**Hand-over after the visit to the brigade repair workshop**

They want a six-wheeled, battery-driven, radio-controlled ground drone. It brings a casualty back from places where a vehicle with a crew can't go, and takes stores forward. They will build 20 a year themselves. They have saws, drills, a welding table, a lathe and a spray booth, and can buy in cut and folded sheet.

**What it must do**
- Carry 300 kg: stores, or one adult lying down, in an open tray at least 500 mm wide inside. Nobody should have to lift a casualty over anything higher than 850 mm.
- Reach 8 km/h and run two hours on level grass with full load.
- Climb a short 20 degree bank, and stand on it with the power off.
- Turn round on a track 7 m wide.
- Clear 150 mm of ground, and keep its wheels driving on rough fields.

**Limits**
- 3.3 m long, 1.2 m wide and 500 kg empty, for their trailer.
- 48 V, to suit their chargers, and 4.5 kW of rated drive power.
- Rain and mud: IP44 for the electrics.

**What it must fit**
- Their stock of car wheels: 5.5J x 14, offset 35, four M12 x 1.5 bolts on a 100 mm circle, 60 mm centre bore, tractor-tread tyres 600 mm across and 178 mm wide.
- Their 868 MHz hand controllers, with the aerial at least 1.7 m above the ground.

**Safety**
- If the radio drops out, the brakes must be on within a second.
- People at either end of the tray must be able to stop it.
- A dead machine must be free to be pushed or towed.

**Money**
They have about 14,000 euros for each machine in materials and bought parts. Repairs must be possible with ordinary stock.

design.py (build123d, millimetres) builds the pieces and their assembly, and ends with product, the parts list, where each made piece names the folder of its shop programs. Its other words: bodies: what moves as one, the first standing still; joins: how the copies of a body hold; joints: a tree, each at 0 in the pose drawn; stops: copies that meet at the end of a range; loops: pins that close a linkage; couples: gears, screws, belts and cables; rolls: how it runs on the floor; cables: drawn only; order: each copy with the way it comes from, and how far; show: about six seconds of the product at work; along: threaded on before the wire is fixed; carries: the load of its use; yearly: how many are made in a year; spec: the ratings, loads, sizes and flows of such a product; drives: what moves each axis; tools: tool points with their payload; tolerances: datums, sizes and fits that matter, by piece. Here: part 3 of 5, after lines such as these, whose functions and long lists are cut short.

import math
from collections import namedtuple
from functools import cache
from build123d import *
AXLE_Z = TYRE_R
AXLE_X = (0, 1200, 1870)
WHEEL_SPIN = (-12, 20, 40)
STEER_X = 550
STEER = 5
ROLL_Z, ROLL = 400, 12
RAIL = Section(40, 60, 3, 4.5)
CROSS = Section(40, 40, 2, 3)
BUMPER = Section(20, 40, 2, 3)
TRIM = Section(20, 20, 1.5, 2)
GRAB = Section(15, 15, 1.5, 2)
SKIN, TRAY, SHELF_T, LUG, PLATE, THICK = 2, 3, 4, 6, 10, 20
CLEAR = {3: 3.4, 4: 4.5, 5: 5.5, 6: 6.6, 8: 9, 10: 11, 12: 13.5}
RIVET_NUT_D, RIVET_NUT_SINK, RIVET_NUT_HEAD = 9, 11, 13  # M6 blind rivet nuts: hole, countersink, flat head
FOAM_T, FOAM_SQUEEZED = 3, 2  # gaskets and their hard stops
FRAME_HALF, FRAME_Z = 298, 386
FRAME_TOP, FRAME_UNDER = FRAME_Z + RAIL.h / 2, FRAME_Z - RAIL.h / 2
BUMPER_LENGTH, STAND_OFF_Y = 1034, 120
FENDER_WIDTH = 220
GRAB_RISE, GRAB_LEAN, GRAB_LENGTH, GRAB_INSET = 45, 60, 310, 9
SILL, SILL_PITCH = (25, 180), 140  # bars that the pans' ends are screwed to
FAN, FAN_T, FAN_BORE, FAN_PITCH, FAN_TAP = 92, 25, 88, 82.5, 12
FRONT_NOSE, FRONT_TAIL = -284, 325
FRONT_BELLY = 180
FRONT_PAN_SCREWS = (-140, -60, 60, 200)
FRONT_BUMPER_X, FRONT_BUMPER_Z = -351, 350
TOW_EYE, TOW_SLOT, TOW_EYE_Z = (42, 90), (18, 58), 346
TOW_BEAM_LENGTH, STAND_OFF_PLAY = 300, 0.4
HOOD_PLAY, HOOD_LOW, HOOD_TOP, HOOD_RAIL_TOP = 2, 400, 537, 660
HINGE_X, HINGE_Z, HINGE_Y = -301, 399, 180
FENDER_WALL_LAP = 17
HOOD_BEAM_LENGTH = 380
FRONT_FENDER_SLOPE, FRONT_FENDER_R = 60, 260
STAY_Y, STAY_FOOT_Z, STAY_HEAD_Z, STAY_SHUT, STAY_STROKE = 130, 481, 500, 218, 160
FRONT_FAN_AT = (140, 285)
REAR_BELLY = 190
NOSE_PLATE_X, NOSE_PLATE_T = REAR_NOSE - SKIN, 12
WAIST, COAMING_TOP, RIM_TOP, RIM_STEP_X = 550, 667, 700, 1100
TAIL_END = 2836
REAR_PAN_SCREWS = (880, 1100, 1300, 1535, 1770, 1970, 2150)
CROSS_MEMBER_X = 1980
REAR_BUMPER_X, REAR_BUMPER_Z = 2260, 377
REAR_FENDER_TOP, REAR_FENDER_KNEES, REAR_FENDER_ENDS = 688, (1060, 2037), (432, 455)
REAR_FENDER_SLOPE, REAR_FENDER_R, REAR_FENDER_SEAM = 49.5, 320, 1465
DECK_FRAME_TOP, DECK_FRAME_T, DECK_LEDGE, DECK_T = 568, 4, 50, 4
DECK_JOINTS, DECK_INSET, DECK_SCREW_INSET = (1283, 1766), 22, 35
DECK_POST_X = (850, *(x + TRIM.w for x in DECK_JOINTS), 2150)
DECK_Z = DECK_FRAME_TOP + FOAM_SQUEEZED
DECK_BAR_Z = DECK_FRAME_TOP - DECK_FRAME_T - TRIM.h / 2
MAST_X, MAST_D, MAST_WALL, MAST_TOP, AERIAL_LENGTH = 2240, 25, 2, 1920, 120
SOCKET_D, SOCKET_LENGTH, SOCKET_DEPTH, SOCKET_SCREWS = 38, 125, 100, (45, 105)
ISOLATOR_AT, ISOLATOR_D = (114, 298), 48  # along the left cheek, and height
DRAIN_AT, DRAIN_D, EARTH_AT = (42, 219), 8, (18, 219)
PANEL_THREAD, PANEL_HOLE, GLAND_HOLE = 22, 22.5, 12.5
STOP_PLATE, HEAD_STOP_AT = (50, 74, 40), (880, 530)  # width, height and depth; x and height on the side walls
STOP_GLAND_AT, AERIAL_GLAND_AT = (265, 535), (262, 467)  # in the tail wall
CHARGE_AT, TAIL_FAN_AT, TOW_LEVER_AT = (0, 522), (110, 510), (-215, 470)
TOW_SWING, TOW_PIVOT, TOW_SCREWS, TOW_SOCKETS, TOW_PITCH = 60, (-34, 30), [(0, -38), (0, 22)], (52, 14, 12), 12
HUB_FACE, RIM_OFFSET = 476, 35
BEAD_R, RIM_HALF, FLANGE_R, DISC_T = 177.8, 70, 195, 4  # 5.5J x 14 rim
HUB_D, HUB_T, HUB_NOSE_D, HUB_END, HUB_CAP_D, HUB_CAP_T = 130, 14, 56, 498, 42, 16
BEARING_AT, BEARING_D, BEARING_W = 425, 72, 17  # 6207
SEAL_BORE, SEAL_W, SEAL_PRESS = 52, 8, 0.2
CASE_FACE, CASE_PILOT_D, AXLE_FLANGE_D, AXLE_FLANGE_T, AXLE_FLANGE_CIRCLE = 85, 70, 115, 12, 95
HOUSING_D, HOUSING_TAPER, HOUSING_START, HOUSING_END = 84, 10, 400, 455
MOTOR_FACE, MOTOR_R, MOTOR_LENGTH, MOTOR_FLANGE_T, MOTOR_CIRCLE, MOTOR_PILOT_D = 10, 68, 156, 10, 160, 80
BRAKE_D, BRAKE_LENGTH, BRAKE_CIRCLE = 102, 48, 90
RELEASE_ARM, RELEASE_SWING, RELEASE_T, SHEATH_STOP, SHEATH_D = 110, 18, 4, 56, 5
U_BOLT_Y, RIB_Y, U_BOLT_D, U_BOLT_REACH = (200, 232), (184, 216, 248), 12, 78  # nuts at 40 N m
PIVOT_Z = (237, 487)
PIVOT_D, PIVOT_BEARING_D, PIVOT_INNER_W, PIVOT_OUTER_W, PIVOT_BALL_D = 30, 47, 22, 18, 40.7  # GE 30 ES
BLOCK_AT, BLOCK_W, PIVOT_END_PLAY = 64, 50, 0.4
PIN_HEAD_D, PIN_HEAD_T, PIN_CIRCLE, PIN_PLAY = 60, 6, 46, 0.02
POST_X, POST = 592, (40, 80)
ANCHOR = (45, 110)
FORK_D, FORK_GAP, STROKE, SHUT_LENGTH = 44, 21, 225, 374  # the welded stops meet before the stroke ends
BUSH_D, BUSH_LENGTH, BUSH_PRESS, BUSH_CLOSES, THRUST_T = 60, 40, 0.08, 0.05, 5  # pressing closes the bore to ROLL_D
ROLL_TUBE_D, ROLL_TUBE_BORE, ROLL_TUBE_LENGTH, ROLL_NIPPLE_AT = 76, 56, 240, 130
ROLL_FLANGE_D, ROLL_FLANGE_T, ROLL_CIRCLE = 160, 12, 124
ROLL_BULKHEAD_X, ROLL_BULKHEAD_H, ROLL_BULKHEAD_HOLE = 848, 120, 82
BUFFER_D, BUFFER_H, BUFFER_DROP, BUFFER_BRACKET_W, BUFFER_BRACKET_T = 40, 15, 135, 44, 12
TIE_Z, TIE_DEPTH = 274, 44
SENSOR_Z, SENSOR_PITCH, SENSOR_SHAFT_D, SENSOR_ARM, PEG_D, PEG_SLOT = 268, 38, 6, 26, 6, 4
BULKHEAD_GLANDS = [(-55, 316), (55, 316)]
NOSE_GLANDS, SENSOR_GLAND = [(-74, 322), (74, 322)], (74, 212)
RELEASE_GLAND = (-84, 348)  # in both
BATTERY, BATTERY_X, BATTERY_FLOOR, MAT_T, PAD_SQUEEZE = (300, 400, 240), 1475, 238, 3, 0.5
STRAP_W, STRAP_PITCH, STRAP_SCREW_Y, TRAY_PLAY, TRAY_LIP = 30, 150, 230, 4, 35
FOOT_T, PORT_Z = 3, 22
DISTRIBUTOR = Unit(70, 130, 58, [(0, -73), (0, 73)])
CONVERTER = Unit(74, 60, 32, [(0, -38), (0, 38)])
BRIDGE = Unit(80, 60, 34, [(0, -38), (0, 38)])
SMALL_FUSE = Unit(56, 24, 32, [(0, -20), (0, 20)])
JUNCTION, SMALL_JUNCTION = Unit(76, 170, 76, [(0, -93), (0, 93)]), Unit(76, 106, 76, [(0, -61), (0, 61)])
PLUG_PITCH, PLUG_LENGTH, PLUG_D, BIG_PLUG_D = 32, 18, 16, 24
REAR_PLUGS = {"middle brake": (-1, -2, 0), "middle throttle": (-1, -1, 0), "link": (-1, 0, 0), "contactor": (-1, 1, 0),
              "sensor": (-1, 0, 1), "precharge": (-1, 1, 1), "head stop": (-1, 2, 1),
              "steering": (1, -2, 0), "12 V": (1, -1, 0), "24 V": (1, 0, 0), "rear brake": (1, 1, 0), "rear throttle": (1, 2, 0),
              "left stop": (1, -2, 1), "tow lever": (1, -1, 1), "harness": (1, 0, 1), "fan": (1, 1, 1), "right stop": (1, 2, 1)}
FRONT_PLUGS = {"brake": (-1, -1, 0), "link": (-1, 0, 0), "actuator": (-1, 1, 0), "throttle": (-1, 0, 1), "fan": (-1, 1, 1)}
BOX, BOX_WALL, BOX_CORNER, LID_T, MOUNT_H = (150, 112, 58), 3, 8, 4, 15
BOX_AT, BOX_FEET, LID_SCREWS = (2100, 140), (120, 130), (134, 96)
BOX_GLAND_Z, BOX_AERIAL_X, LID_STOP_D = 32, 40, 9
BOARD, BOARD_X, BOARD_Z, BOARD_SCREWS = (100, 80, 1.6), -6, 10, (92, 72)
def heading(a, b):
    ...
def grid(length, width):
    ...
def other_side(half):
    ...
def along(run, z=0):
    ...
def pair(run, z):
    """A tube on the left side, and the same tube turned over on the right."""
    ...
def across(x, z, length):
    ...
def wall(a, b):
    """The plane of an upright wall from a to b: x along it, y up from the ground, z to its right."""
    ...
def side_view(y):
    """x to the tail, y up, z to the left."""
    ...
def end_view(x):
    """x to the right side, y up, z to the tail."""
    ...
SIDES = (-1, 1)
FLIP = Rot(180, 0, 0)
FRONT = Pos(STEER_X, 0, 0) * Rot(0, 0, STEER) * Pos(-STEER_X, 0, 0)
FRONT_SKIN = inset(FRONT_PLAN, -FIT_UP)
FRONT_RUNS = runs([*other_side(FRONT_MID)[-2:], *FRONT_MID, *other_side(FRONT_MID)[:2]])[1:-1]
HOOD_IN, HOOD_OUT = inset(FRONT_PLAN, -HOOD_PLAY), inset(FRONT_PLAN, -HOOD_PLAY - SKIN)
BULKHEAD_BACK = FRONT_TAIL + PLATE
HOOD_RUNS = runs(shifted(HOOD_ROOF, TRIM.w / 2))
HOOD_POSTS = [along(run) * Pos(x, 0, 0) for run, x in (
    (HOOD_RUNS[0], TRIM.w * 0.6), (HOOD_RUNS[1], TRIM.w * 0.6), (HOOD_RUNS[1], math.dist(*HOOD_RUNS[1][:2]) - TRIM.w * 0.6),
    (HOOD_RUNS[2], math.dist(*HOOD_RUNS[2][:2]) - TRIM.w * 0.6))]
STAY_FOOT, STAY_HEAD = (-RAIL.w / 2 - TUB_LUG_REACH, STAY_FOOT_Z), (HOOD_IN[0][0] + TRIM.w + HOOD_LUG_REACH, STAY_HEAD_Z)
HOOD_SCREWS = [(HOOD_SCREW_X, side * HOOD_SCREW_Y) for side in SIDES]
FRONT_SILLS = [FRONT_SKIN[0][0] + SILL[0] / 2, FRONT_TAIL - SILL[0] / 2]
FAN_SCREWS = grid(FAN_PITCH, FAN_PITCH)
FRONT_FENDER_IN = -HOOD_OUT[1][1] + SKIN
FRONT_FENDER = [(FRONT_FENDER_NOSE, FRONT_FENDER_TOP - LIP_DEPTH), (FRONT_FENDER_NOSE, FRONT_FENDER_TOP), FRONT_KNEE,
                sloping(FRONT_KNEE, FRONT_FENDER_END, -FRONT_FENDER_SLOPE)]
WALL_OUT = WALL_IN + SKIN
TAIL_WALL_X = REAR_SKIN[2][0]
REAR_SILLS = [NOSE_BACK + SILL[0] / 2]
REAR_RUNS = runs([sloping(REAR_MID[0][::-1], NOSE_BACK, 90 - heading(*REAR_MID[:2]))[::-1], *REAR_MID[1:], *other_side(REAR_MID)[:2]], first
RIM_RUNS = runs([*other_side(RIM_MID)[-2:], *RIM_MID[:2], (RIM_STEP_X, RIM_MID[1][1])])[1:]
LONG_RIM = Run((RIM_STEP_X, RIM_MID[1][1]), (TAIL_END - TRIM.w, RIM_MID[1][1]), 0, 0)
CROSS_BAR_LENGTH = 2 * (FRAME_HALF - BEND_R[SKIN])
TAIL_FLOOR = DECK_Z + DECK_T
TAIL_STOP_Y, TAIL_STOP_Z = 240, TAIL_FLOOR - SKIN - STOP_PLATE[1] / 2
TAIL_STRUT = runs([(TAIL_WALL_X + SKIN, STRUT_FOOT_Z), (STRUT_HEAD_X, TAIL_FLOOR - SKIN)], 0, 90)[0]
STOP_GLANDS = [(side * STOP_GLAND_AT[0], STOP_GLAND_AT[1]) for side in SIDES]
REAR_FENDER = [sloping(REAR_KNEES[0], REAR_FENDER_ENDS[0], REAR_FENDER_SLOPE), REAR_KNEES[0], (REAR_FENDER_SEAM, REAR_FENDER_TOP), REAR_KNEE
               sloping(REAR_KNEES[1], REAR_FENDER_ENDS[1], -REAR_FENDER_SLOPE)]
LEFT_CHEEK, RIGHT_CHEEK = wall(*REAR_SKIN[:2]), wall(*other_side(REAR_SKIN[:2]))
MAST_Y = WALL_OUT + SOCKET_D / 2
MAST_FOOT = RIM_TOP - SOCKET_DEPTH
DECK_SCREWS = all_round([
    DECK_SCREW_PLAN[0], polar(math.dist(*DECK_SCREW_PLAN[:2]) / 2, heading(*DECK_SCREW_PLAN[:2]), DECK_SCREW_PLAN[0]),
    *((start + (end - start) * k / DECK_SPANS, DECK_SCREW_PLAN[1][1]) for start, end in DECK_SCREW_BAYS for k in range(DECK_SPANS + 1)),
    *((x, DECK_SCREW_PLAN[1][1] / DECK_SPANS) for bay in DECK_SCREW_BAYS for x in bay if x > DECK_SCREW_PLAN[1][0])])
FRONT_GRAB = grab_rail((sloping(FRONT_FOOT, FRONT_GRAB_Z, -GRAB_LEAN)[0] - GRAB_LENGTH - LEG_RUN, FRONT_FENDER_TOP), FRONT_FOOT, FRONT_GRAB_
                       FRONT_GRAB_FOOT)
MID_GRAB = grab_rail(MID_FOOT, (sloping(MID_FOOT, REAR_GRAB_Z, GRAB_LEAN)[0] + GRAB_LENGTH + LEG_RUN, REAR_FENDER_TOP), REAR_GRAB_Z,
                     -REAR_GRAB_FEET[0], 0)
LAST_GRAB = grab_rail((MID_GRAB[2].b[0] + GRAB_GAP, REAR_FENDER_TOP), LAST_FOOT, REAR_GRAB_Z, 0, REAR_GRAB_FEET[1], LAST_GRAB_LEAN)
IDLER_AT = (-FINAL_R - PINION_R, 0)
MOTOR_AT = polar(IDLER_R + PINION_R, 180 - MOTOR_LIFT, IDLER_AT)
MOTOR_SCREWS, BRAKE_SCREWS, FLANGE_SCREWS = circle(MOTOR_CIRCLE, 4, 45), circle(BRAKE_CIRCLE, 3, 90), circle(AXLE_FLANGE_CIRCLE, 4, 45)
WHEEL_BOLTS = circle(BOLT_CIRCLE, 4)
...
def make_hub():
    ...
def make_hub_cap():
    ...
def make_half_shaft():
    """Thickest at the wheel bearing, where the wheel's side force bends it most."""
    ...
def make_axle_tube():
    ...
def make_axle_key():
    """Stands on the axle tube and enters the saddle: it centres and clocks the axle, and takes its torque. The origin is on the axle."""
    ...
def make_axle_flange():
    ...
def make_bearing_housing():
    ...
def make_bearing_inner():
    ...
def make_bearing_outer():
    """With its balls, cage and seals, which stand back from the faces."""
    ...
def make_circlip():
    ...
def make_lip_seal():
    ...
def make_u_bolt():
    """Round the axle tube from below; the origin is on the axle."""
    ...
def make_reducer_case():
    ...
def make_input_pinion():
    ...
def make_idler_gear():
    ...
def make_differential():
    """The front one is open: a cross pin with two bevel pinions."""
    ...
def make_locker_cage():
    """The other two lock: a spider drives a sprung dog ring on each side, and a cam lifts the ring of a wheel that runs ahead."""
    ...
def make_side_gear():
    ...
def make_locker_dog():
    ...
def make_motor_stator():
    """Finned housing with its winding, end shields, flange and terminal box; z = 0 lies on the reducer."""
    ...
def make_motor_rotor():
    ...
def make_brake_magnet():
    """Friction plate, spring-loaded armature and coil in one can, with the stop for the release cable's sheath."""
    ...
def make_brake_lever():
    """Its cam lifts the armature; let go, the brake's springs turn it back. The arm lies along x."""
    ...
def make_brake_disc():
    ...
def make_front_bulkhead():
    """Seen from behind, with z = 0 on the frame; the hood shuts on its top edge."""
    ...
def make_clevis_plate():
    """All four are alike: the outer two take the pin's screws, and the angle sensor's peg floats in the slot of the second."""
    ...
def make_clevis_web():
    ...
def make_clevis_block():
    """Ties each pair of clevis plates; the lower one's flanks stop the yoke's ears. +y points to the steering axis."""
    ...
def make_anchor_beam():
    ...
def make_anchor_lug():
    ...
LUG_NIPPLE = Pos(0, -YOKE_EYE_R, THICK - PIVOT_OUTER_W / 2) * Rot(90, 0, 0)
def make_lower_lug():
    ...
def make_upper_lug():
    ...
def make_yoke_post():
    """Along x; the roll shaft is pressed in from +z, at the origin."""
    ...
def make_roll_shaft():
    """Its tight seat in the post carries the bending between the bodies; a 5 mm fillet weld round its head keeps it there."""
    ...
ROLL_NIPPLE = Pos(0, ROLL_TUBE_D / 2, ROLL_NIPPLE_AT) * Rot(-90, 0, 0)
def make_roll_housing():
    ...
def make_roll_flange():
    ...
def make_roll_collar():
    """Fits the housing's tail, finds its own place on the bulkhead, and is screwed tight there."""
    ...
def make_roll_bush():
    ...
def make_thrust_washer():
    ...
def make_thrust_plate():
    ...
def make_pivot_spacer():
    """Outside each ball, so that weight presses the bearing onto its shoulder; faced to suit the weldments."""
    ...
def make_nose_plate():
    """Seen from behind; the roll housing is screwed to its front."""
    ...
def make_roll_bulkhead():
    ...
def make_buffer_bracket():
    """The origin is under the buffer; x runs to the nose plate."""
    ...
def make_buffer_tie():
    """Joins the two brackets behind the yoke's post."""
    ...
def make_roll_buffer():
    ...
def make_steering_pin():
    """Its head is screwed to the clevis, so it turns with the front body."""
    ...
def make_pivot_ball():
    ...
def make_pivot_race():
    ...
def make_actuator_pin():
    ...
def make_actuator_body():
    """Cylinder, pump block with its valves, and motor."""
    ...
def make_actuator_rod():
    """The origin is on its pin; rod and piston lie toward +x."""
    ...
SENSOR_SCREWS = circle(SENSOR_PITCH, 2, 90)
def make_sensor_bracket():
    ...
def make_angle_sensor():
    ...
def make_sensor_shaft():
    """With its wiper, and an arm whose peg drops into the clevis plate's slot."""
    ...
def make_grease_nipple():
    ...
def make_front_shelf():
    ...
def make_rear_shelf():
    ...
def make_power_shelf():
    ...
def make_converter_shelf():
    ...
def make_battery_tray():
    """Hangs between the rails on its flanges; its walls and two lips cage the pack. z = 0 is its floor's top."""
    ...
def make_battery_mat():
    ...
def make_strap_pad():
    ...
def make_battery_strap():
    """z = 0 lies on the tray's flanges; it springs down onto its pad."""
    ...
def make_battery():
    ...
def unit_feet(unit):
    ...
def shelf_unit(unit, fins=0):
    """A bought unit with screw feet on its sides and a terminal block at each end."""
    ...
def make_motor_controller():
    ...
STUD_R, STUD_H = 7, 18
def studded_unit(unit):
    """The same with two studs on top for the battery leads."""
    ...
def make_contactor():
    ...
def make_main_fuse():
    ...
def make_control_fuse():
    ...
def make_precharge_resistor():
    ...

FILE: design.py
def make_precharge_relay():
    return shelf_unit(SMALL_FUSE)


def make_fuse_block():
    return studded_unit(DISTRIBUTOR)


def make_big_converter():
    return shelf_unit(CONVERTER, fins=6)


def make_small_converter():
    return shelf_unit(CONVERTER)


def make_steering_driver():
    return shelf_unit(BRIDGE, fins=6)


def plug_tail(unit, end, column, row):
    return end * unit.length / 2, column * PLUG_PITCH, PORT_Z + row * PLUG_PITCH


def junction_box(unit, plugs):
    """With the plugs in its sockets."""
    with BuildPart() as piece:
        Box(unit.length - 2 * PLUG_LENGTH, unit.width, unit.height, align=BASE)
        fillet(piece.edges().filter_by(Axis.Z), 3)
        extrude(unit_feet(unit), amount=FOOT_T)
        for name, place in plugs.items():
            with Locations(Pos(plug_tail(unit, *place)) * Rot(0, 90 * place[0], 0)):
                Cylinder((BIG_PLUG_D if name in ("link", "harness") else PLUG_D) / 2, PLUG_LENGTH, align=HANGING)
    return piece.part


def make_junction_box():
    return junction_box(JUNCTION, REAR_PLUGS)


def make_front_junction_box():
    return junction_box(SMALL_JUNCTION, FRONT_PLUGS)


def make_fan():
    """With a guard on each face; z = 0 lies on the wall."""
    # The blades aren't drawn
    with BuildPart() as piece:
        with BuildSketch():
            RectangleRounded(FAN, FAN, 5)
            Circle(FAN_BORE / 2, mode=Mode.SUBTRACT)
            Circle(19)
        extrude(amount=FAN_T)
        with BuildSketch(Plane.XY, Plane.XY.offset(FAN_T - 1.5)):
            for r in (38, 32, 26):
                Circle(r)
                Circle(r - 1.5, mode=Mode.SUBTRACT)
            with PolarLocations(0, 2, 45, 180):
                Rectangle(FAN, 3)
        extrude(amount=1.5)
        with Locations(*FAN_SCREWS):
            Cylinder(2, FAN_TAP, align=BASE, mode=Mode.SUBTRACT)
    return piece.part


TOW_BASE, TOW_HUB, TOW_HANDLE = (64, 84, 10), 48, 125
TOW_LEADS = [(k - 1.5) * TOW_PITCH for k in range(4)]  # from the left; the last is the switch's


def make_tow_lever_base():
    """z = 0 lies on the outside of the tail wall; the sockets for three sheaths and the switch's lead reach through it."""
    y, z = TOW_PIVOT
    with BuildPart() as piece:
        with Locations((0, sum(at[1] for at in TOW_SCREWS) / 2)):
            Box(*TOW_BASE, align=BASE)
        with BuildSketch():
            SlotOverall(*TOW_SOCKETS[:2])
        extrude(amount=-TOW_SOCKETS[2])
        with BuildSketch(*[Plane.YZ.offset(side * (TOW_HUB / 2 + 2)) for side in SIDES]):
            Polygon((y - 14, TOW_BASE[2]), (y + 44, TOW_BASE[2]), (y + 10, z + 10), (y - 14, z + 10))
            with Locations(TOW_PIVOT):
                Circle(5.05, mode=Mode.SUBTRACT)
        extrude(amount=2, both=True)
        with Locations(*TOW_SCREWS):
            Cylinder(3, TOW_BASE[2], align=BASE, mode=Mode.SUBTRACT)
        with Locations(*[(x, 0) for x in TOW_LEADS[:3]]):
            Hole(SHEATH_D / 2)
    return piece.part


def make_tow_lever():
    """The origin is on its pivot; the cables hang on the cross bar."""
    with BuildPart() as piece:
        Cylinder(10, TOW_HUB - 0.4, rotation=(0, 90, 0))
        Cylinder(5, TOW_HUB + 8, rotation=(0, 90, 0))
        with Locations((0, -TOW_PIVOT[0], 0)):
            Cylinder(4, TOW_HUB - 4, rotation=(0, 90, 0))
        with Locations(Rot(-90, 0, 0)):
            Cylinder(6, TOW_HANDLE - 1, align=BASE)
            with Locations((0, 0, TOW_HANDLE)):
                Cylinder(10, 80, align=HANGING)
    return piece.part


ISOLATOR_STUD = (15, -66)


def make_isolator():
    """z = 0 lies on the outside of the cheek; a ring nut holds it from inside."""
    face = [(31, 0), (31, 6, 1.5), (27, 6), (26, 4), (15, 4), (14, 12), (11, 12), (11, 24, 1), (6.05, 24), (6.05, 12.1), (8.1, 12.1),
            (8.1, 7.9), (0, 7.9)]
    with BuildPart() as piece:
        revolve(half_section([(0, -46), (ISOLATOR_D / 2, -46, 1), (ISOLATOR_D / 2, 0), *face]), Axis.Z)
        with Locations(*[(side * ISOLATOR_STUD[0], 0, ISOLATOR_STUD[1]) for side in SIDES]):
            Cylinder(STUD_R, 22, align=BASE)
    return piece.part


def make_isolator_nut():
    with BuildPart() as piece:
        with BuildSketch():
            RegularPolygon(ISOLATOR_D / 2 + 4, 8, major_radius=False)
            Circle(ISOLATOR_D / 2, mode=Mode.SUBTRACT)
        extrude(amount=-8)
    return piece.part


def make_isolator_key():
    with BuildPart() as piece:
        with Locations((0, 0, 8)):
            Cylinder(6, 22, align=BASE)
            Cylinder(8, 4, align=BASE)
        with BuildSketch(Plane.YZ):
            with Locations((0, 37)):
                RectangleRounded(52, 18, 6)
        extrude(amount=4, both=True)
    return piece.part


def make_stop_button():
    """A 22 mm latching mushroom; z = 0 lies on the outside of the wall."""
    return turned([(0, -11), (11, -11), (11, 0), (15, 0), (15, 8), (10, 8), (10, 16), (20, 16), (20, 24), (14, 29), (0, 31)])


CHARGE_TAIL, CONTACT_LENGTH = 25, 44


def make_charge_socket():
    """With its cap on; z = 0 lies on the outside of the wall."""
    return turned([(0, -CHARGE_TAIL), (10, -CHARGE_TAIL, 1), (10, -12), (11, -12), (11, 0), (16, 0), (16, 3), (14, 3), (14, 18, 2), (0, 18)])


def make_ring_nut():
    return turned([(PANEL_THREAD / 2, 0), (15, 0), (15, 4, 1.5), (PANEL_THREAD / 2, 4)])


def make_stop_contact():
    """The button's clamp ring with its sealed contact block."""
    with BuildPart() as piece:
        revolve(half_section(ring_section(22, 30, 12 - SKIN, -12)), Axis.Z)
        with Locations((0, 0, -12)):
            Box(30, 30, CONTACT_LENGTH - 12, align=HANGING)
    return piece.part


BOX_GLANDS = [Pos(-BOX[0] / 2, 0, BOX_GLAND_Z) * Rot(0, -90, 0), Pos(BOX_AERIAL_X, BOX[1] / 2, BOX_GLAND_Z) * Rot(-90, 0, 0)]
LID_Z = BOX[2] + FOAM_SQUEEZED
BOARD_POSTS = [(BOARD_X + x, y) for x, y in grid(*BOARD_SCREWS)]


def box_rim():
    """The top of the box's wall with its four corner posts."""
    with BuildSketch() as rim:
        RectangleRounded(*BOX[:2], BOX_CORNER)
        RectangleRounded(BOX[0] - 2 * BOX_WALL, BOX[1] - 2 * BOX_WALL, BOX_CORNER - BOX_WALL, mode=Mode.SUBTRACT)
        with Locations(*grid(*LID_SCREWS)):
            Circle(BOX_CORNER - 0.5)
    return rim.sketch

def make_control_box():
    with BuildPart() as piece:
        with BuildSketch():
            RectangleRounded(*BOX[:2], BOX_CORNER)
            with GridLocations(BOX_FEET[0], 0, 2, 1):
                SlotCenterToCenter(BOX_FEET[1], 14, rotation=90)
            with Locations(*grid(*BOX_FEET)):
                Circle(CLEAR[4] / 2, mode=Mode.SUBTRACT)
        extrude(amount=BOX_WALL)
        extrude(box_rim(), amount=BOX[2])
        with Locations(*BOARD_POSTS):
            Cylinder(4.5, BOARD_Z, align=BASE)
        with Locations(*[(x, y, BOARD_Z) for x, y in BOARD_POSTS]):
            Hole(2, depth=6)
        with Locations(*[(x, y, LID_Z) for x, y in grid(*LID_SCREWS)]):
            Cylinder(LID_STOP_D / 2, FOAM_SQUEEZED, align=HANGING)
            Hole(2.5, depth=9)
        for place, d in zip(BOX_GLANDS, (20.5, GLAND_HOLE)):
            with Locations(place):
                Hole(d / 2, depth=BOX_WALL + 1)
    return piece.part


def make_box_gasket():
    with BuildPart() as piece:
        extrude(box_rim(), amount=FOAM_T)
        with Locations(*grid(*LID_SCREWS)):
            Hole(LID_STOP_D / 2)
    return piece.part


def make_box_lid():
    with BuildPart() as piece:
        with BuildSketch():
            RectangleRounded(*BOX[:2], BOX_CORNER)
        extrude(amount=LID_T)
        with Locations(*grid(*LID_SCREWS)):
            Hole(CLEAR[4] / 2)
    return piece.part


def make_control_board():
    with BuildPart() as piece:
        with BuildSketch():
            Rectangle(*BOARD[:2])
            with Locations(*grid(*BOARD_SCREWS)):
                Circle(1.6, mode=Mode.SUBTRACT)
        extrude(amount=BOARD[2])
    return piece.part


RECEIVER, RECEIVER_X, PLUG = (20, 36, 10), 60, (14, 36, 28)


def make_harness_plug():
    """Header and latched plug, with the key rib on its side."""
    with BuildPart() as piece:
        Box(*PLUG, align=BASE)
        with Locations((PLUG[0] / 2, 0, 4)):
            Box(3, 8, 14, align=BASE)
    return piece.part


def make_receiver():
    with BuildPart() as piece:
        Box(*RECEIVER, align=BASE)
        fillet(piece.edges().filter_by(Axis.Z), 2)
    return piece.part


def make_rubber_mount():
    """An M4 stud below, an M4 nut above."""
    return turned([(0, -6), (2, -6, 0.3), (2, 0), (7.5, 0), (7.5, MOUNT_H), (2, MOUNT_H), (2, MOUNT_H - 6), (0, MOUNT_H - 6)])


# ================================================================ standard parts
HEADS = {3: (5.5, 2.5), 4: (7, 3), 5: (8.5, 4), 6: (10, 5), 8: (13, 6), 10: (16, 8), 12: (18, 10)}  # ISO 4762: head, key
FLATS = {6: 10, 12: 18, 16: 19, 20: 24, 24: 36}


@cache
def cap_screw(d, length):
    head, key = HEADS[d]
    with BuildPart() as piece:
        revolve(half_section([(0, -length), (d / 2, -length, d / 20), (d / 2, 0), (head / 2, 0), (head / 2, d, d / 12), (0, d)]), Axis.Z)
        with BuildSketch(Plane.XY.offset(d)):
            RegularPolygon(key / 2, 6, major_radius=False)
        extrude(amount=-0.55 * d, mode=Mode.SUBTRACT)
    return piece.part


@cache
def button_screw(length):
    with BuildPart() as piece:
        revolve(half_section([(0, -length), (3, -length, 0.6), (3, 0), (5.25, 0), (5.25, 0.5), (4.75, 1.3), (2.3, 3.3), (0, 3.3)]), Axis.Z)
        with BuildSketch(Plane.XY.offset(3.3)):
            RegularPolygon(2, 6, major_radius=False)
        extrude(amount=-2.1, mode=Mode.SUBTRACT)
    return piece.part


def rivet_nut_body(grip):
    """From the head's underside down: the shank in the sheet, and the bulge that setting raises behind it."""
    shank, bulge = RIVET_NUT_D / 2, RIVET_NUT_D / 2 + 1.5
    return [(shank, -grip), (bulge, -grip), (bulge, -grip - 2), (shank, -grip - 2)]


def make_flush_rivet_nut():
    """As set in 3 mm steel; z = 0 lies on the sheet."""
    sink = (RIVET_NUT_SINK - RIVET_NUT_D) / 2
    return turned([(3.3, 0), (RIVET_NUT_SINK / 2, 0), (RIVET_NUT_D / 2, -sink), *rivet_nut_body(TRAY), (RIVET_NUT_D / 2, -13), (3, -13),
                   (3, -5), (3.3, -5)])


def make_deck_rivet_nut():
    """As set in the deck frame. Its end is closed, and its head is the gasket's stop."""
    head = [(3.3, FOAM_SQUEEZED), (RIVET_NUT_HEAD / 2, FOAM_SQUEEZED), (RIVET_NUT_HEAD / 2, 0), (RIVET_NUT_D / 2, 0)]
    return turned([*head, *rivet_nut_body(DECK_FRAME_T), (RIVET_NUT_D / 2, -19), (0, -19), (0, -17), (3, -17), (3, -6), (3.3, -6)])


def make_set_screw():
    with BuildPart() as piece:
        revolve(half_section([(0, -8), (3, -8, 0.6), (3, 0), (0, 0)]), Axis.Z)
        with BuildSketch():
            RegularPolygon(1.5, 6, major_radius=False)
        extrude(amount=-3.1, mode=Mode.SUBTRACT)
    return piece.part


@cache
def nut(d, height, collar=0):
    with BuildPart() as piece:
        with BuildSketch():
            RegularPolygon(FLATS[d] / 2, 6, major_radius=False)
        extrude(amount=height)
        if collar:
            Cylinder(0.47 * FLATS[d], height + collar, align=BASE)
        Hole(d / 2)
    return piece.part


@cache
def e_clip(groove, outside, t):
    with BuildPart() as piece:
        with BuildSketch():
            Circle(outside / 2)
            Circle(groove / 2, mode=Mode.SUBTRACT)
            Rectangle(outside, 0.8 * groove, align=(Align.MIN, Align.CENTER), mode=Mode.SUBTRACT)
        extrude(amount=t)
    return piece.part


GLANDS = {12: (15, 22, 6), 20: (24, 28, 13)}  # across flats, height, cable


@cache
def gland(d):
    flats, height, cable = GLANDS[d]
    with BuildPart() as piece:
        revolve(half_section([(0, -8), (d / 2, -8), (d / 2, 5.5), (flats * 0.55, 5.5), (flats * 0.55, height, 2.5), (0, height)]), Axis.Z)
        with BuildSketch():
            RegularPolygon(flats / 2, 6, major_radius=False)
        extrude(amount=3.5)
        Hole(cable / 2)
    return piece.part


# ================================================================ where the pieces go
def standing(length):
    """A tube set upright about its middle."""
    return Rot(0, -90, 0) * Pos(-length / 2, 0, 0)


def fender_edge(end, slope, y):
    """The tube across a fender's end, from y to the left."""
    return side_view(y) * Pos(*end) * Rot(0, 0, -slope) * Pos(-GRAB.w / 2, GRAB.w / 2) * Rot(0, -90, 0)


def outward(side):
    """z turned to that side."""
    return Rot(-90 * side, 0, 0)


def on_roll_axis(x):
    return end_view(x) * Pos(0, ROLL_Z)


BODIES = (FRONT, Pos(), Pos())
AXLES = [body * Pos(x, 0, AXLE_Z) for body, x in zip(BODIES, AXLE_X)]
REDUCERS = [axle * outward(-1) for axle in AXLES]
MOTORS = [reducer * Pos(*MOTOR_AT, MOTOR_FACE) for reducer in REDUCERS]
BRAKES = [motor * Pos(0, 0, MOTOR_LENGTH) for motor in MOTORS]
BRAKE_LEVERS = [brake * Rot(0, 0, -90 - RELEASE_SWING / 2) for brake in BRAKES]
ENDS = [axle * outward(side) for axle in AXLES for side in SIDES]
TURNING = [axle * Rot(0, spin, 0) for axle, spin in zip(AXLES, WHEEL_SPIN)]
WHEELS = [axle * outward(side) for axle in TURNING for side in SIDES]
SADDLES = [axle * Rot(0, 0, 90 - 90 * side) for axle in AXLES for side in SIDES]
U_BOLTS = [saddle * Pos(0, y, 0) for saddle in SADDLES for y in U_BOLT_Y]
PAN_SCREWS = [body * Pos(x, side * (FRAME_HALF + SKIN), FRAME_Z) * outward(side) for body, row in zip(BODIES, (FRONT_PAN_SCREWS, REAR_PAN_SCREWS))
              for side in SIDES for x in row]
SILLS = [body * Pos(x, 0, belly + SKIN) for body, belly, row in zip(BODIES, (FRONT_BELLY, REAR_BELLY), (FRONT_SILLS, REAR_SILLS)) for x in row]

FRONT_GRAB_Y, REAR_GRAB_Y = FRONT_FENDER_IN + FENDER_WIDTH - GRAB_INSET, WALL_OUT + FENDER_WIDTH - GRAB_INSET
FRONT_GRABS, REAR_GRABS = [FRONT * side_view(side * FRONT_GRAB_Y) for side in SIDES], [side_view(side * REAR_GRAB_Y) for side in SIDES]
POST_LENGTH = HOOD_RAIL_TOP - TRIM.h - HOOD_TOP
HINGE_PINS = [FRONT * Pos(HINGE_X, side * (HINGE_Y + LUG), HINGE_Z) * outward(side) for side in SIDES]
HOOD_SCREWS_AT = [FRONT * Pos(*at, HOOD_TOP) for at in HOOD_SCREWS]
STAY, STAY_ROD = (FRONT * side_view(STAY_Y) * Pos(*a) * Rot(0, 0, heading(a, b)) for a, b in ((STAY_FOOT, STAY_HEAD), (STAY_HEAD, STAY_FOOT)))
STAY_LUG_Y = STAY_Y + 1.5 * LUG + 0.5
STAY_PINS = [FRONT * Pos(x, STAY_LUG_Y, z) * outward(1) for x, z in (STAY_FOOT, STAY_HEAD)]
TAIL_BAR_X = TAIL_END - TRIM.w / 2
SOCKET_AT = Pos(MAST_X, MAST_Y, RIM_TOP - SOCKET_LENGTH)

STEER_AXIS = FRONT * Pos(STEER_X, 0, 0)
LUGS_AT = [Pos(STEER_X, 0, POST_LOW) * FLIP, Pos(STEER_X, 0, POST_HIGH)]
STEERING_PINS = [STEER_AXIS * Pos(0, 0, CLEVIS_Z[0]) * FLIP, STEER_AXIS * Pos(0, 0, CLEVIS_Z[3] + PLATE)]
ACTUATOR_WAY = heading(anchor_at(STEER), LEVER_EYE)
ACTUATOR, ACTUATOR_ROD = Pos(*anchor_at(STEER), ACTUATOR_Z) * Rot(0, 0, ACTUATOR_WAY), Pos(*LEVER_EYE, ACTUATOR_Z) * Rot(0, 0, ACTUATOR_WAY + 180)
ACTUATOR_PINS = [eye * Pos(0, 0, FORK_D / 2) for eye in (ACTUATOR, ACTUATOR_ROD)]
BUFFERS = [Pos(BUFFER_X, 0, ROLL_Z) * Rot(side * ROLL, 0, 0) * Pos(0, side * (POST[1] / 2 + BUFFER_H), -BUFFER_DROP) * outward(-side)
           for side in SIDES]
SENSOR = Pos(STEER_X, 0, SENSOR_Z + LUG)

SHELF_AT = {"Front shelf": FRONT * Pos(0, 0, FLAT_SHELF_TOP), "Power shelf": Pos(0, 0, SHELF_TOP), "Converter shelf": Pos(0, 0, SHELF_TOP),
            "Rear shelf": Pos(0, 0, FLAT_SHELF_TOP)}
ON_FRONT, ON_POWER, ON_CONVERTER, ON_REAR = SHELF_AT.values()
STRAP_X = [BATTERY_X + side * STRAP_PITCH / 2 for side in SIDES]
ISOLATOR = LEFT_CHEEK * Pos(*ISOLATOR_AT, SKIN)
EARTH_SCREW = LEFT_CHEEK * Pos(*EARTH_AT, SKIN)
TAIL_WALL = end_view(TAIL_WALL_X + SKIN)
STOP_BUTTONS = [*(end_view(TAIL_END - TRIM.w + TRIM.r + SKIN) * Pos(side * TAIL_STOP_Y, TAIL_STOP_Z) for side in SIDES),
                *(Pos(HEAD_STOP_AT[0], side * WALL_OUT, HEAD_STOP_AT[1]) * outward(side) for side in SIDES)]
FRONT_FAN, TAIL_FAN = FRONT * end_view(BULKHEAD_BACK) * Pos(*FRONT_FAN_AT), TAIL_WALL * Pos(*TAIL_FAN_AT)
TOW_LEVER = TAIL_WALL * Pos(*TOW_LEVER_AT)
COLLAR_AT = on_roll_axis(ROLL_BULKHEAD_X + PLATE)
CONTROL_BOX = ON_REAR * Pos(*BOX_AT, MOUNT_H)
BOARD_AT = CONTROL_BOX * Pos(BOARD_X, 0, BOARD_Z)
CHARGE_SOCKET = TAIL_WALL * Pos(*CHARGE_AT)
STRAP_FEET = [Pos(BATTERY_X + x, y, TRAY_TOP) for x, y in STRAP_SCREWS]
BIG_GLANDS = [*(FRONT * end_view(BULKHEAD_BACK) * Pos(*at) for at in BULKHEAD_GLANDS),
              *(end_view(NOSE_PLATE_X) * Pos(*at) * FLIP for at in NOSE_GLANDS), CONTROL_BOX * BOX_GLANDS[0]]
SCREWED_GLANDS = [FRONT * end_view(BULKHEAD_BACK) * Pos(*RELEASE_GLAND),
                  *(end_view(NOSE_PLATE_X) * Pos(*at) * FLIP for at in (RELEASE_GLAND, SENSOR_GLAND))]
SHEET_GLANDS = [TAIL_WALL * Pos(*at) for at in (*STOP_GLANDS, AERIAL_GLAND_AT)]
BOX_GLAND = CONTROL_BOX * BOX_GLANDS[1]


def placed(piece, places):
    return [place * piece for place in places]


if __name__ == "__main__":
    assembly = Compound(children=[
        # rear frame and hull
        *placed(make_rear_rail(), pair(REAR_RUNS[1], FRAME_Z)),  # Rear rail
        *placed(make_rear_corner_tube(), pair(REAR_RUNS[0], FRAME_Z)),  # Rear corner tube
        along(REAR_RUNS[2], FRAME_Z) * make_rear_end_tube(),  # Rear end tube-1
        across(CROSS_MEMBER_X, FRAME_TOP - CROSS.h / 2, 2 * (FRAME_HALF - RAIL.w)) * make_cross_member(),  # Cross member-1
        end_view(NOSE_PLATE_X) * make_nose_plate(),  # Nose plate-1
        on_roll_axis(ROLL_BULKHEAD_X) * make_roll_bulkhead(),  # Roll bulkhead-1
        *placed(make_guard_bar(), [across(x, GUARD_TOP - CROSS.h / 2, CROSS_BAR_LENGTH) for x in STRAP_X]),  # Guard bar
        *placed(make_guard_post(),
                [Pos(x, side * (CROSS_BAR_LENGTH - CROSS.w) / 2, GUARD_TOP) * standing(0) for side in SIDES for x in STRAP_X]),  # Guard post
        *placed(make_saddle(), SADDLES),  # Saddle
        *placed(make_saddle_rib(), [saddle * side_view(y + LUG / 2) for saddle in SADDLES for y in RIB_Y]),  # Saddle rib
        LEFT_CHEEK * Pos(0, REAR_BELLY + SKIN) * make_left_cheek(),  # Left cheek-1
        RIGHT_CHEEK * Pos(0, REAR_BELLY + SKIN) * make_right_cheek(),  # Right cheek-1
        end_view(TAIL_WALL_X) * Pos(-WALL_OUT, REAR_BELLY) * make_tail_skin(),  # Tail skin-1
        end_view(TAIL_WALL_X) * Pos(-WALL_OUT, UPPER_LOW) * make_tail_wall(),  # Tail wall-1
        Pos() * make_left_wall(),  # Left wall-1
        Pos() * make_right_wall(),  # Right wall-1
        Pos(0, 0, WAIST) * make_coaming(),  # Coaming-1
        Pos(0, 0, REAR_BELLY) * make_rear_pan(),  # Rear pan-1
        along(RIM_RUNS[0], COAMING_TOP - TRIM.h / 2) * make_nose_rim(),  # Nose rim-1
        *placed(make_corner_rim(), pair(RIM_RUNS[1], COAMING_TOP - TRIM.h / 2)),  # Corner rim
        *placed(make_short_rim(), pair(RIM_RUNS[2], COAMING_TOP - TRIM.h / 2)),  # Short rim
        *placed(make_long_rim(), pair(LONG_RIM, RIM_TOP - TRIM.h / 2)),  # Long rim
        Pos(TAIL_WALL_X, 0, TAIL_FLOOR) * make_tail_tray(),  # Tail tray-1
        *placed(make_cross_bar(), [across(x, z, CROSS_BAR_LENGTH) for x, z in (
            *((x, DECK_BAR_Z) for x in DECK_JOINTS), (TAIL_BAR_X, TAIL_FLOOR + TRIM.h / 2), (TAIL_BAR_X, RIM_TOP - TRIM.h / 2))]),  # Cross bar
        *placed(make_tail_post(),
                [Pos(TAIL_BAR_X, k * (CROSS_BAR_LENGTH - TRIM.w) / 2, TAIL_FLOOR + TRIM.h) * standing(0) for k in (-1, 0, 1)]),  # Tail post
        *placed(make_stop_plate(), STOP_BUTTONS[:2]),  # Stop plate
        *placed(make_tail_strut(), [side_view(side * (CROSS_BAR_LENGTH - TRIM.w) / 2) * along(TAIL_STRUT) for side in SIDES]),  # Tail strut
        Pos(0, 0, DECK_FRAME_TOP - DECK_FRAME_T) * make_deck_frame(),  # Deck frame-1
        Pos(0, 0, DECK_FRAME_TOP) * make_deck_gasket(),  # Deck gasket-1
        Pos(0, 0, DECK_Z) * make_front_deck(),  # Front deck-1
        Pos(0, 0, DECK_Z) * make_middle_deck(),  # Middle deck-1
        Pos(0, 0, DECK_Z) * make_rear_deck(),  # Rear deck-1
        *placed(make_deck_post(),
                [Pos(x, side * (CROSS_BAR_LENGTH - TRIM.w) / 2, FRAME_TOP) * standing(0) for side in SIDES for x in DECK_POST_X]),  # Deck post
        *placed(make_deck_rivet_nut(), [Pos(*at, DECK_FRAME_TOP) for at in DECK_SCREWS]),  # Deck rivet nut
        *placed(button_screw(20), [Pos(*at, TAIL_FLOOR) for at in DECK_SCREWS]),  # Deck screw with thread lock
        Pos(0, -WALL_OUT - FENDER_WIDTH / 2, 0) * make_middle_fender(),  # Middle fender-1
        Pos(0, WALL_OUT + FENDER_WIDTH / 2, 0) * make_right_middle_fender(),  # Right middle fender-1
        *placed(make_tail_fender(), [Pos(0, side * (WALL_OUT + FENDER_WIDTH / 2), 0) for side in SIDES]),  # Tail fender
        *placed(make_fender_gusset(),
                [Pos(sum(AXLE_X[1:]) / 2, 0, REAR_FENDER_TOP - SKIN) * Rot(0, 0, 90 * side) * side_view(SKIN / 2) * Pos(WALL_OUT, 0)
                 for side in SIDES]),  # Fender gusset
        *placed(make_rear_stand_off(), [Pos(TAIL_WALL_X + SKIN, side * STAND_OFF_Y, REAR_BUMPER_Z) for side in SIDES]),  # Rear stand-off
        SOCKET_AT * make_mast_socket(),  # Mast socket-1
        Pos(MAST_X, MAST_Y, MAST_FOOT) * make_mast(),  # Mast-1
        Pos(MAST_X, MAST_Y, MAST_TOP - AERIAL_LENGTH) * make_aerial(),  # Aerial-1
        *placed(make_set_screw(), [SOCKET_AT * Pos(MAST_D / 2 + 8, 0, z) * Rot(0, 90, 0) for z in SOCKET_SCREWS]),  # Mast screw with thread lock
        # front frame and tub
        FRONT * along(FRONT_RUNS[0], FRAME_Z) * make_front_nose_tube(),  # Front nose tube-1
        *placed(make_front_corner_tube(), [FRONT * place for place in pair(FRONT_RUNS[1], FRAME_Z)]),  # Front corner tube
        *placed(make_front_rail(), [FRONT * place for place in pair(FRONT_RUNS[2], FRAME_Z)]),  # Front rail
        *placed(make_front_brace(), [FRONT * place for place in pair(FRONT_RUNS[3], FRAME_Z)]),  # Front brace
        FRONT * along(FRONT_RUNS[4], FRAME_Z) * make_front_end_tube(),  # Front end tube-1
        FRONT * Pos(0, 0, FRONT_BELLY + SKIN) * make_nose_skin(),  # Nose skin-1
        *placed(make_front_cheek(),
                [FRONT * wall(*ends) * Pos(0, FRONT_BELLY + SKIN) for ends in (FRONT_SKIN[2:], other_side(FRONT_SKIN[2:]))]),  # Front cheek
        FRONT * Pos(0, 0, FRONT_BELLY) * make_front_pan(),  # Front pan-1
        *placed(make_flush_rivet_nut(), [screw * Pos(0, 0, -SKIN) for screw in PAN_SCREWS] + STRAP_FEET),  # Flush rivet nut
        *placed(cap_screw(6, 16), PAN_SCREWS),  # Pan screw with thread lock
        *placed(make_pan_sill(), SILLS),  # Pan sill
        *placed(button_screw(12),
                [sill * Pos(0, side * SILL_PITCH / 2, -SKIN) * FLIP for sill in SILLS for side in SIDES]),  # Sill screw with thread lock
        FRONT * across(FRONT_NOSE + CROSS.w / 2, FRAME_UNDER - CROSS.h / 2, TOW_BEAM_LENGTH) * make_tow_beam(),  # Tow beam-1
        *placed(make_front_stand_off(),
                [FRONT * Pos(FRONT_BUMPER_X + BUMPER.w / 2, side * STAND_OFF_Y, FRONT_BUMPER_Z) for side in SIDES]),  # Front stand-off
        *placed(make_bumper(),
                [FRONT * across(FRONT_BUMPER_X, FRONT_BUMPER_Z, BUMPER_LENGTH), across(REAR_BUMPER_X, REAR_BUMPER_Z, BUMPER_LENGTH)]),  # Bumper
        FRONT * Pos(FRONT_BUMPER_X - BUMPER.w / 2, 0, TOW_EYE_Z) * make_tow_eye(),  # Tow eye-1
        *placed(make_tub_lug(), [*(FRONT * side_view(side * (HINGE_Y + LUG / 2) + LUG / 2) * Pos(HINGE_X, HINGE_Z) for side in SIDES),
                                 FRONT * side_view(STAY_LUG_Y) * Pos(*STAY_FOOT)]),  # Tub lug
        *placed(make_hinge_pin(), HINGE_PINS + STAY_PINS),  # Hinge pin
        *placed(e_clip(6, 12, 0.7), [pin * Pos(0, 0, -HINGE_GRIP - 0.75) for pin in HINGE_PINS + STAY_PINS]),  # Hinge clip
        *placed(make_hood_catch(), [screw * Pos(0, 0, -SKIN - PLATE) for screw in HOOD_SCREWS_AT]),  # Hood catch
        # hood, fenders and grab rails
        FRONT * Pos(0, 0, HOOD_TOP - SKIN) * make_hood_top(),  # Hood top-1
        FRONT * wall(other_side(HOOD_IN)[-1], HOOD_IN[0]) * Pos(0, HOOD_LOW) * make_hood_nose(),  # Hood nose-1
        *placed(make_hood_side(), [FRONT * Pos(0, 0, HOOD_LOW + HOOD_HEIGHT / 2) * Rot(flip, 0, 0) for flip in (0, 180)]),  # Hood side
        FRONT * across(HOOD_IN[0][0] + TRIM.w / 2, HOOD_TOP - SKIN - TRIM.h / 2, HOOD_BEAM_LENGTH) * make_hood_beam(),  # Hood beam-1
        *placed(make_hood_lug(),
                [FRONT * side_view(side * (HINGE_Y - LUG / 2 - 0.5) - LUG / 2) * Pos(HINGE_X, HINGE_Z) * FLIP for side in SIDES]
                + [FRONT * side_view(STAY_LUG_Y) * Pos(*STAY_HEAD) * Rot(0, 0, 180)]),  # Hood lug
        *placed(make_hood_post(), [FRONT * Pos(0, 0, HOOD_TOP + POST_LENGTH / 2) * Rot(flip, 0, 0) * post * standing(POST_LENGTH)
                                   for flip in (0, 180) for post in HOOD_POSTS]),  # Hood post
        *placed(make_hood_front_rail(), [FRONT * place for place in pair(HOOD_RUNS[0], HOOD_RAIL_TOP - TRIM.h / 2)]),  # Hood front rail
        *placed(make_hood_side_rail(), [FRONT * place for place in pair(HOOD_RUNS[1], HOOD_RAIL_TOP - TRIM.h / 2)]),  # Hood side rail
        *placed(make_hood_rear_rail(), [FRONT * place for place in pair(HOOD_RUNS[2], HOOD_RAIL_TOP - TRIM.h / 2)]),  # Hood rear rail
        *placed(make_fender_wall(), [FRONT * side_view(y) * Pos(HOOD_OUT[1][0], HOOD_TOP - FENDER_WALL_LAP)
                                     for y in (SKIN - FRONT_FENDER_IN, FRONT_FENDER_IN)]),  # Fender wall
        FRONT * Pos(0, -FRONT_FENDER_IN, 0) * make_left_fender(),  # Left fender-1
        FRONT * Pos(0, FRONT_FENDER_IN, 0) * make_right_fender(),  # Right fender-1
        *placed(make_fender_edge(),
                [FRONT * fender_edge(FRONT_FENDER[-1], FRONT_FENDER_SLOPE, y) for y in (-FRONT_FENDER_IN, FRONT_FENDER_IN + FENDER_WIDTH)]
                + [fender_edge(REAR_FENDER[-1], REAR_FENDER_SLOPE, y) for y in (-WALL_OUT, WALL_OUT + FENDER_WIDTH)]),  # Fender edge
        *placed(make_short_leg(),
                [side * along(FRONT_GRAB[0]) for side in FRONT_GRABS] + [side * Pos(*MID_GRAB[2].b) * Rot(0, 180, GRAB_LEAN) for side in REAR_GRABS]
                + [side * along(LAST_GRAB[0]) for side in REAR_GRABS]),  # Short leg
        *placed(make_short_grab_bar(),
                [side * along(FRONT_GRAB[1]) for side in FRONT_GRABS] + [side * along(MID_GRAB[1]) for side in REAR_GRABS]),  # Short grab bar
        *placed(make_front_leg(), [side * along(FRONT_GRAB[2]) for side in FRONT_GRABS]),  # Front leg
        *placed(make_middle_leg(), [side * along(MID_GRAB[0]) for side in REAR_GRABS]),  # Middle leg
        *placed(make_long_grab_bar(), [side * along(LAST_GRAB[1]) for side in REAR_GRABS]),  # Long grab bar
        *placed(make_tail_leg(), [side * along(LAST_GRAB[2]) for side in REAR_GRABS]),  # Tail leg
        *placed(cap_screw(8, 16), HOOD_SCREWS_AT),  # Hood screw
        STAY * make_stay_body(),  # Stay body-1
        STAY_ROD * make_stay_rod(),  # Stay rod-1
        # wheels
        *placed(make_tyre(), [axle * Pos(0, side * (HUB_FACE - RIM_OFFSET), 0) for axle in TURNING for side in SIDES]),  # Tyre
        *placed(make_rim(), [wheel * Pos(0, 0, HUB_FACE) for wheel in WHEELS]),  # Rim
        *placed(make_valve(), [wheel * Pos(0, 0, HUB_FACE) * VALVE for wheel in WHEELS]),  # Tyre valve
        *placed(make_wheel_bolt(), [wheel * Pos(*at, HUB_FACE + DISC_T) for wheel in WHEELS for at in WHEEL_BOLTS]),  # Wheel bolt
        *placed(make_hub(), [wheel * Pos(0, 0, HUB_FACE) for wheel in WHEELS]),  # Hub
        *placed(make_hub_cap(), [wheel * Pos(0, 0, HUB_END) for wheel in WHEELS]),  # Hub cap
        *placed(cap_screw(12, 25), [wheel * Pos(0, 0, HUB_END + CAP_SEAT) for wheel in WHEELS]),  # Hub screw with thread lock
        # axles
        *placed(make_half_shaft(), WHEELS),  # Half shaft
        *placed(make_bearing_inner(), [wheel * Pos(0, 0, BEARING_AT) for wheel in WHEELS]),  # Wheel bearing inner
        *placed(make_bearing_outer(), [end * Pos(0, 0, BEARING_AT) for end in ENDS]),  # Wheel bearing outer
        *placed(make_circlip(), [end * Pos(0, 0, BEARING_AT + BEARING_W) for end in ENDS]),  # Circlip

        *placed(make_lip_seal(), [end * Pos(0, 0, HOUSING_END - SEAL_W - 1) for end in ENDS]),  # Lip seal
        *placed(make_bearing_housing(), [end * Pos(0, 0, HOUSING_START) for end in ENDS]),  # Bearing housing
        *placed(make_axle_tube(), [end * Pos(0, 0, CASE_FACE + AXLE_FLANGE_T) for end in ENDS]),  # Axle tube
        *placed(make_axle_flange(), [end * Pos(0, 0, CASE_FACE) for end in ENDS]),  # Axle flange
        *placed(make_axle_key(), [saddle * side_view(U_BOLT_Y[1] + PLATE / 2) for saddle in SADDLES]),  # Axle key
        *placed(cap_screw(10, 25),
                [end * Pos(*at, CASE_FACE + AXLE_FLANGE_T) for end in ENDS for at in FLANGE_SCREWS]),  # Flange screw with thread lock
        *placed(make_u_bolt(), U_BOLTS),  # U-bolt
        *placed(nut(12, 10.8, 3.6), [bolt * Pos(side * U_BOLT_X, 0, FRAME_UNDER - AXLE_Z) for bolt in U_BOLTS for side in SIDES]),  # Saddle nut
        REDUCERS[0] * make_reducer_case(),  # Reducer case-1
        REDUCERS[0] * Pos(*MOTOR_AT) * make_input_pinion(),  # Input pinion-1
        REDUCERS[0] * Pos(*IDLER_AT) * make_idler_gear(),  # Idler gear-1
        WHEELS[0] * make_differential(),  # Differential-1
        *placed(make_side_gear(), WHEELS[:2]),  # Side gear
        *placed(make_reducer_case(), REDUCERS[1:]),  # Locker case
        *placed(make_input_pinion(), [reducer * Pos(*MOTOR_AT) for reducer in REDUCERS[1:]]),  # Locker pinion
        *placed(make_idler_gear(), [reducer * Pos(*IDLER_AT) for reducer in REDUCERS[1:]]),  # Locker idler
        *placed(make_locker_cage(), WHEELS[2::2]),  # Locker cage
        *placed(make_locker_dog(), WHEELS[2:]),  # Locker dog
        *placed(make_motor_stator(), MOTORS),  # Motor stator
        *placed(make_motor_rotor(), MOTORS),  # Motor rotor
        *placed(cap_screw(8, 25), [motor * Pos(*at, MOTOR_FLANGE_T) for motor in MOTORS for at in MOTOR_SCREWS]),  # Motor screw with thread lock
        *placed(make_brake_magnet(), BRAKES),  # Brake magnet
        *placed(make_brake_disc(), BRAKES),  # Brake disc
        *placed(make_brake_lever(), BRAKE_LEVERS),  # Brake lever
        *placed(cap_screw(5, 60), [brake * Pos(*at, BRAKE_LENGTH) for brake in BRAKES for at in BRAKE_SCREWS]),  # Brake screw with thread lock
        TOW_LEVER * make_tow_lever_base(),  # Tow lever base-1
        TOW_LEVER * Pos(0, *TOW_PIVOT) * make_tow_lever(),  # Tow lever-1
        *placed(cap_screw(6, 10), [TOW_LEVER * Pos(*at, -SKIN) * FLIP for at in TOW_SCREWS]),  # Lever screw with thread lock
        # centre joint
        FRONT * end_view(FRONT_TAIL) * make_front_bulkhead(),  # Front bulkhead-1
        *placed(make_clevis_plate(), [STEER_AXIS * Pos(0, 0, z) for z in CLEVIS_Z]),  # Clevis plate
        FRONT * side_view(0) * Pos(BULKHEAD_BACK, CLEVIS_Z[1] + PLATE) * make_clevis_web(),  # Clevis web-1
        *placed(make_clevis_block(), [STEER_AXIS * Pos(-BLOCK_AT - BLOCK_W / 2, 0, z) * Rot(0, 0, -90) for z in PIVOT_Z]),  # Clevis block
        FRONT * across(0, FRAME_TOP + RAIL.h / 2, 2 * (FRAME_HALF - 2 * RAIL.r)) * make_anchor_beam(),  # Anchor beam-1
        FRONT * Pos(*ANCHOR, FRAME_TOP + RAIL.h) * make_anchor_lug(),  # Anchor lug-1
        *placed(make_steering_pin(), STEERING_PINS),  # Steering pin
        *placed(cap_screw(6, 16), [pin * Pos(*at, PIN_HEAD_T) for pin in STEERING_PINS for at in PIN_SCREWS]),  # Pin screw with thread lock
        *placed(make_pivot_spacer(),
                [STEER_AXIS * Pos(0, 0, z) * Rot(flip, 0, 0) * Pos(0, 0, PIVOT_INNER_W / 2) for z, flip in zip(PIVOT_Z, (180, 0))]),  # Pivot spacer
        *placed(make_pivot_ball(), [STEER_AXIS * Pos(0, 0, z) for z in PIVOT_Z]),  # Steering bearing inner
        *placed(make_pivot_race(), [Pos(STEER_X, 0, z) for z in PIVOT_Z]),  # Steering bearing outer
        LUGS_AT[0] * make_lower_lug(),  # Lower lug-1
        LUGS_AT[1] * make_upper_lug(),  # Upper lug-1
        Pos(POST_X, 0, ROLL_Z) * standing(0) * make_yoke_post(),  # Yoke post-1
        on_roll_axis(POST_X) * make_roll_shaft(),  # Roll shaft-1
        on_roll_axis(ROLL_TUBE_X) * make_roll_housing(),  # Roll housing-1
        on_roll_axis(NOSE_PLATE_X - ROLL_FLANGE_T) * make_roll_flange(),  # Roll flange-1
        *placed(cap_screw(12, 25), [on_roll_axis(NOSE_PLATE_X - ROLL_FLANGE_T) * Pos(*at) * FLIP for at in ROLL_SCREWS]),  # Roll screw with thread lock
        COLLAR_AT * make_roll_collar(),  # Roll collar-1
        *placed(turned(ring_section(10.5, 20, 2)), [COLLAR_AT * Pos(*at, PLATE) for at in COLLAR_SCREWS]),  # Collar washer
        *placed(cap_screw(10, 25), [COLLAR_AT * Pos(*at, PLATE + 2) for at in COLLAR_SCREWS]),  # Collar screw with thread lock
        *placed(make_roll_bush(), [on_roll_axis(ROLL_TUBE_X + x) for x in (0, ROLL_TUBE_LENGTH - BUSH_LENGTH)]),  # Roll bush
        *placed(make_thrust_washer(), [on_roll_axis(ROLL_TUBE_X + x) for x in (-THRUST_T, ROLL_TUBE_LENGTH)]),  # Thrust washer
        on_roll_axis(ROLL_SHOULDER) * make_thrust_plate(),  # Thrust plate-1
        on_roll_axis(ROLL_SHOULDER + PLATE) * nut(24, 21.5, 7.2),  # Roll nut-1
        *placed(make_grease_nipple(), [*(lug * LUG_NIPPLE for lug in LUGS_AT), on_roll_axis(ROLL_TUBE_X) * ROLL_NIPPLE]),  # Grease nipple
        *placed(make_buffer_bracket(), BUFFERS),  # Buffer bracket
        Pos(NOSE_PLATE_X - TIE_DEPTH, -TIE_HALF, TIE_Z) * make_buffer_tie(),  # Buffer tie-1
        *placed(make_roll_buffer(), BUFFERS),  # Roll buffer
        ACTUATOR * make_actuator_body(),  # Actuator body-1
        ACTUATOR_ROD * make_actuator_rod(),  # Actuator rod-1
        *placed(make_actuator_pin(), ACTUATOR_PINS),  # Actuator pin
        *placed(e_clip(12, 23, 1.3), [pin * Pos(0, 0, -ACTUATOR_GRIP - 1.325) for pin in ACTUATOR_PINS]),  # Actuator clip
        Pos(STEER_X, 0, SENSOR_Z) * make_sensor_bracket(),  # Sensor bracket-1
        SENSOR * make_angle_sensor(),  # Angle sensor-1
        FRONT * SENSOR * make_sensor_shaft(),  # Sensor shaft-1
        *placed(cap_screw(4, 8), [SENSOR * Pos(*at, FOOT_T) for at in SENSOR_SCREWS]),  # Sensor screw with thread lock
        # electrics
        Pos(BATTERY_X, 0, BATTERY_FLOOR + TRAY) * make_battery_tray(),  # Battery tray-1
        Pos(BATTERY_X - BATTERY[0] / 2 + 15, 5 - BATTERY[1] / 2, BATTERY_FLOOR + TRAY) * make_battery_mat(),  # Battery mat-1
        Pos(BATTERY_X, 0, BATTERY_Z) * make_battery(),  # Battery-1
        *placed(make_strap_pad(), [Pos(x - STRAP_W / 2, 10 - BATTERY[1] / 2, BATTERY_TOP) for x in STRAP_X]),  # Strap pad
        *placed(make_battery_strap(), [Pos(x, 0, TRAY_TOP) for x in STRAP_X]),  # Battery strap
        *placed(cap_screw(6, 16), [foot * Pos(0, 0, TRAY) for foot in STRAP_FEET]),  # Strap screw with thread lock
        ON_FRONT * make_front_shelf(),  # Front shelf-1
        ON_POWER * make_power_shelf(),  # Power shelf-1
        ON_CONVERTER * make_converter_shelf(),  # Converter shelf-1
        ON_REAR * make_rear_shelf(),  # Rear shelf-1
        *placed(make_motor_controller(), [ON_FRONT * FRONT_CONTROLLER, ON_POWER * MID_CONTROLLER, ON_REAR * REAR_CONTROLLER]),  # Motor controller
        ON_FRONT * FRONT_JUNCTION * make_front_junction_box(),  # Front junction box-1
        ON_CONVERTER * REAR_JUNCTION * make_junction_box(),  # Junction box-1
        ON_POWER * CONTACTOR_AT * make_contactor(),  # Contactor-1
        ON_POWER * FUSE_AT * make_main_fuse(),  # Main fuse-1
        ON_POWER * DISTRIBUTOR_AT * make_fuse_block(),  # Fuse block-1
        ON_POWER * SMALL_FUSE_AT * make_control_fuse(),  # Control fuse-1
        ON_POWER * RESISTOR_AT * make_precharge_resistor(),  # Precharge resistor-1
        ON_POWER * RELAY_AT * make_precharge_relay(),  # Precharge relay-1
        ON_CONVERTER * BIG_CONVERTER_AT * make_big_converter(),  # Converter 24 V-1
        ON_CONVERTER * SMALL_CONVERTER_AT * make_small_converter(),  # Converter 12 V-1
        ON_CONVERTER * BRIDGE_AT * make_steering_driver(),  # Steering driver-1
        *placed(cap_screw(4, 8),
                [place * Pos(*at, FOOT_T) for shelf, place in SHELF_AT.items() for at in shelf_holes(shelf)]),  # Shelf screw with thread lock
        ISOLATOR * make_isolator(),  # Isolator switch-1
        ISOLATOR * Pos(0, 0, -SKIN) * make_isolator_nut(),  # Isolator nut-1
        ISOLATOR * make_isolator_key(),  # Isolator key-1
        EARTH_SCREW * button_screw(12),  # Earth screw-1
        EARTH_SCREW * Pos(0, 0, -SKIN) * FLIP * nut(6, 5.2, 1.8),  # Earth nut-1
        *placed(make_stop_button(), STOP_BUTTONS),  # Stop button
        *placed(make_stop_contact(), STOP_BUTTONS),  # Stop contact
        *placed(make_fan(), [FRONT_FAN * Pos(0, 0, -PLATE) * FLIP, TAIL_FAN * Pos(0, 0, -SKIN) * FLIP]),  # Fan
        *placed(cap_screw(4, 20), [FRONT_FAN * Pos(*at) for at in FAN_SCREWS]),  # Front fan screw with thread lock
        *placed(cap_screw(4, 10), [TAIL_FAN * Pos(*at) for at in FAN_SCREWS]),  # Tail fan screw with thread lock
        CHARGE_SOCKET * make_charge_socket(),  # Charge socket-1
        CHARGE_SOCKET * Pos(0, 0, -SKIN) * FLIP * make_ring_nut(),  # Socket ring-1
        *placed(make_rubber_mount(), [ON_REAR * Pos(*at) for at in BOX_MOUNTS]),  # Rubber mount
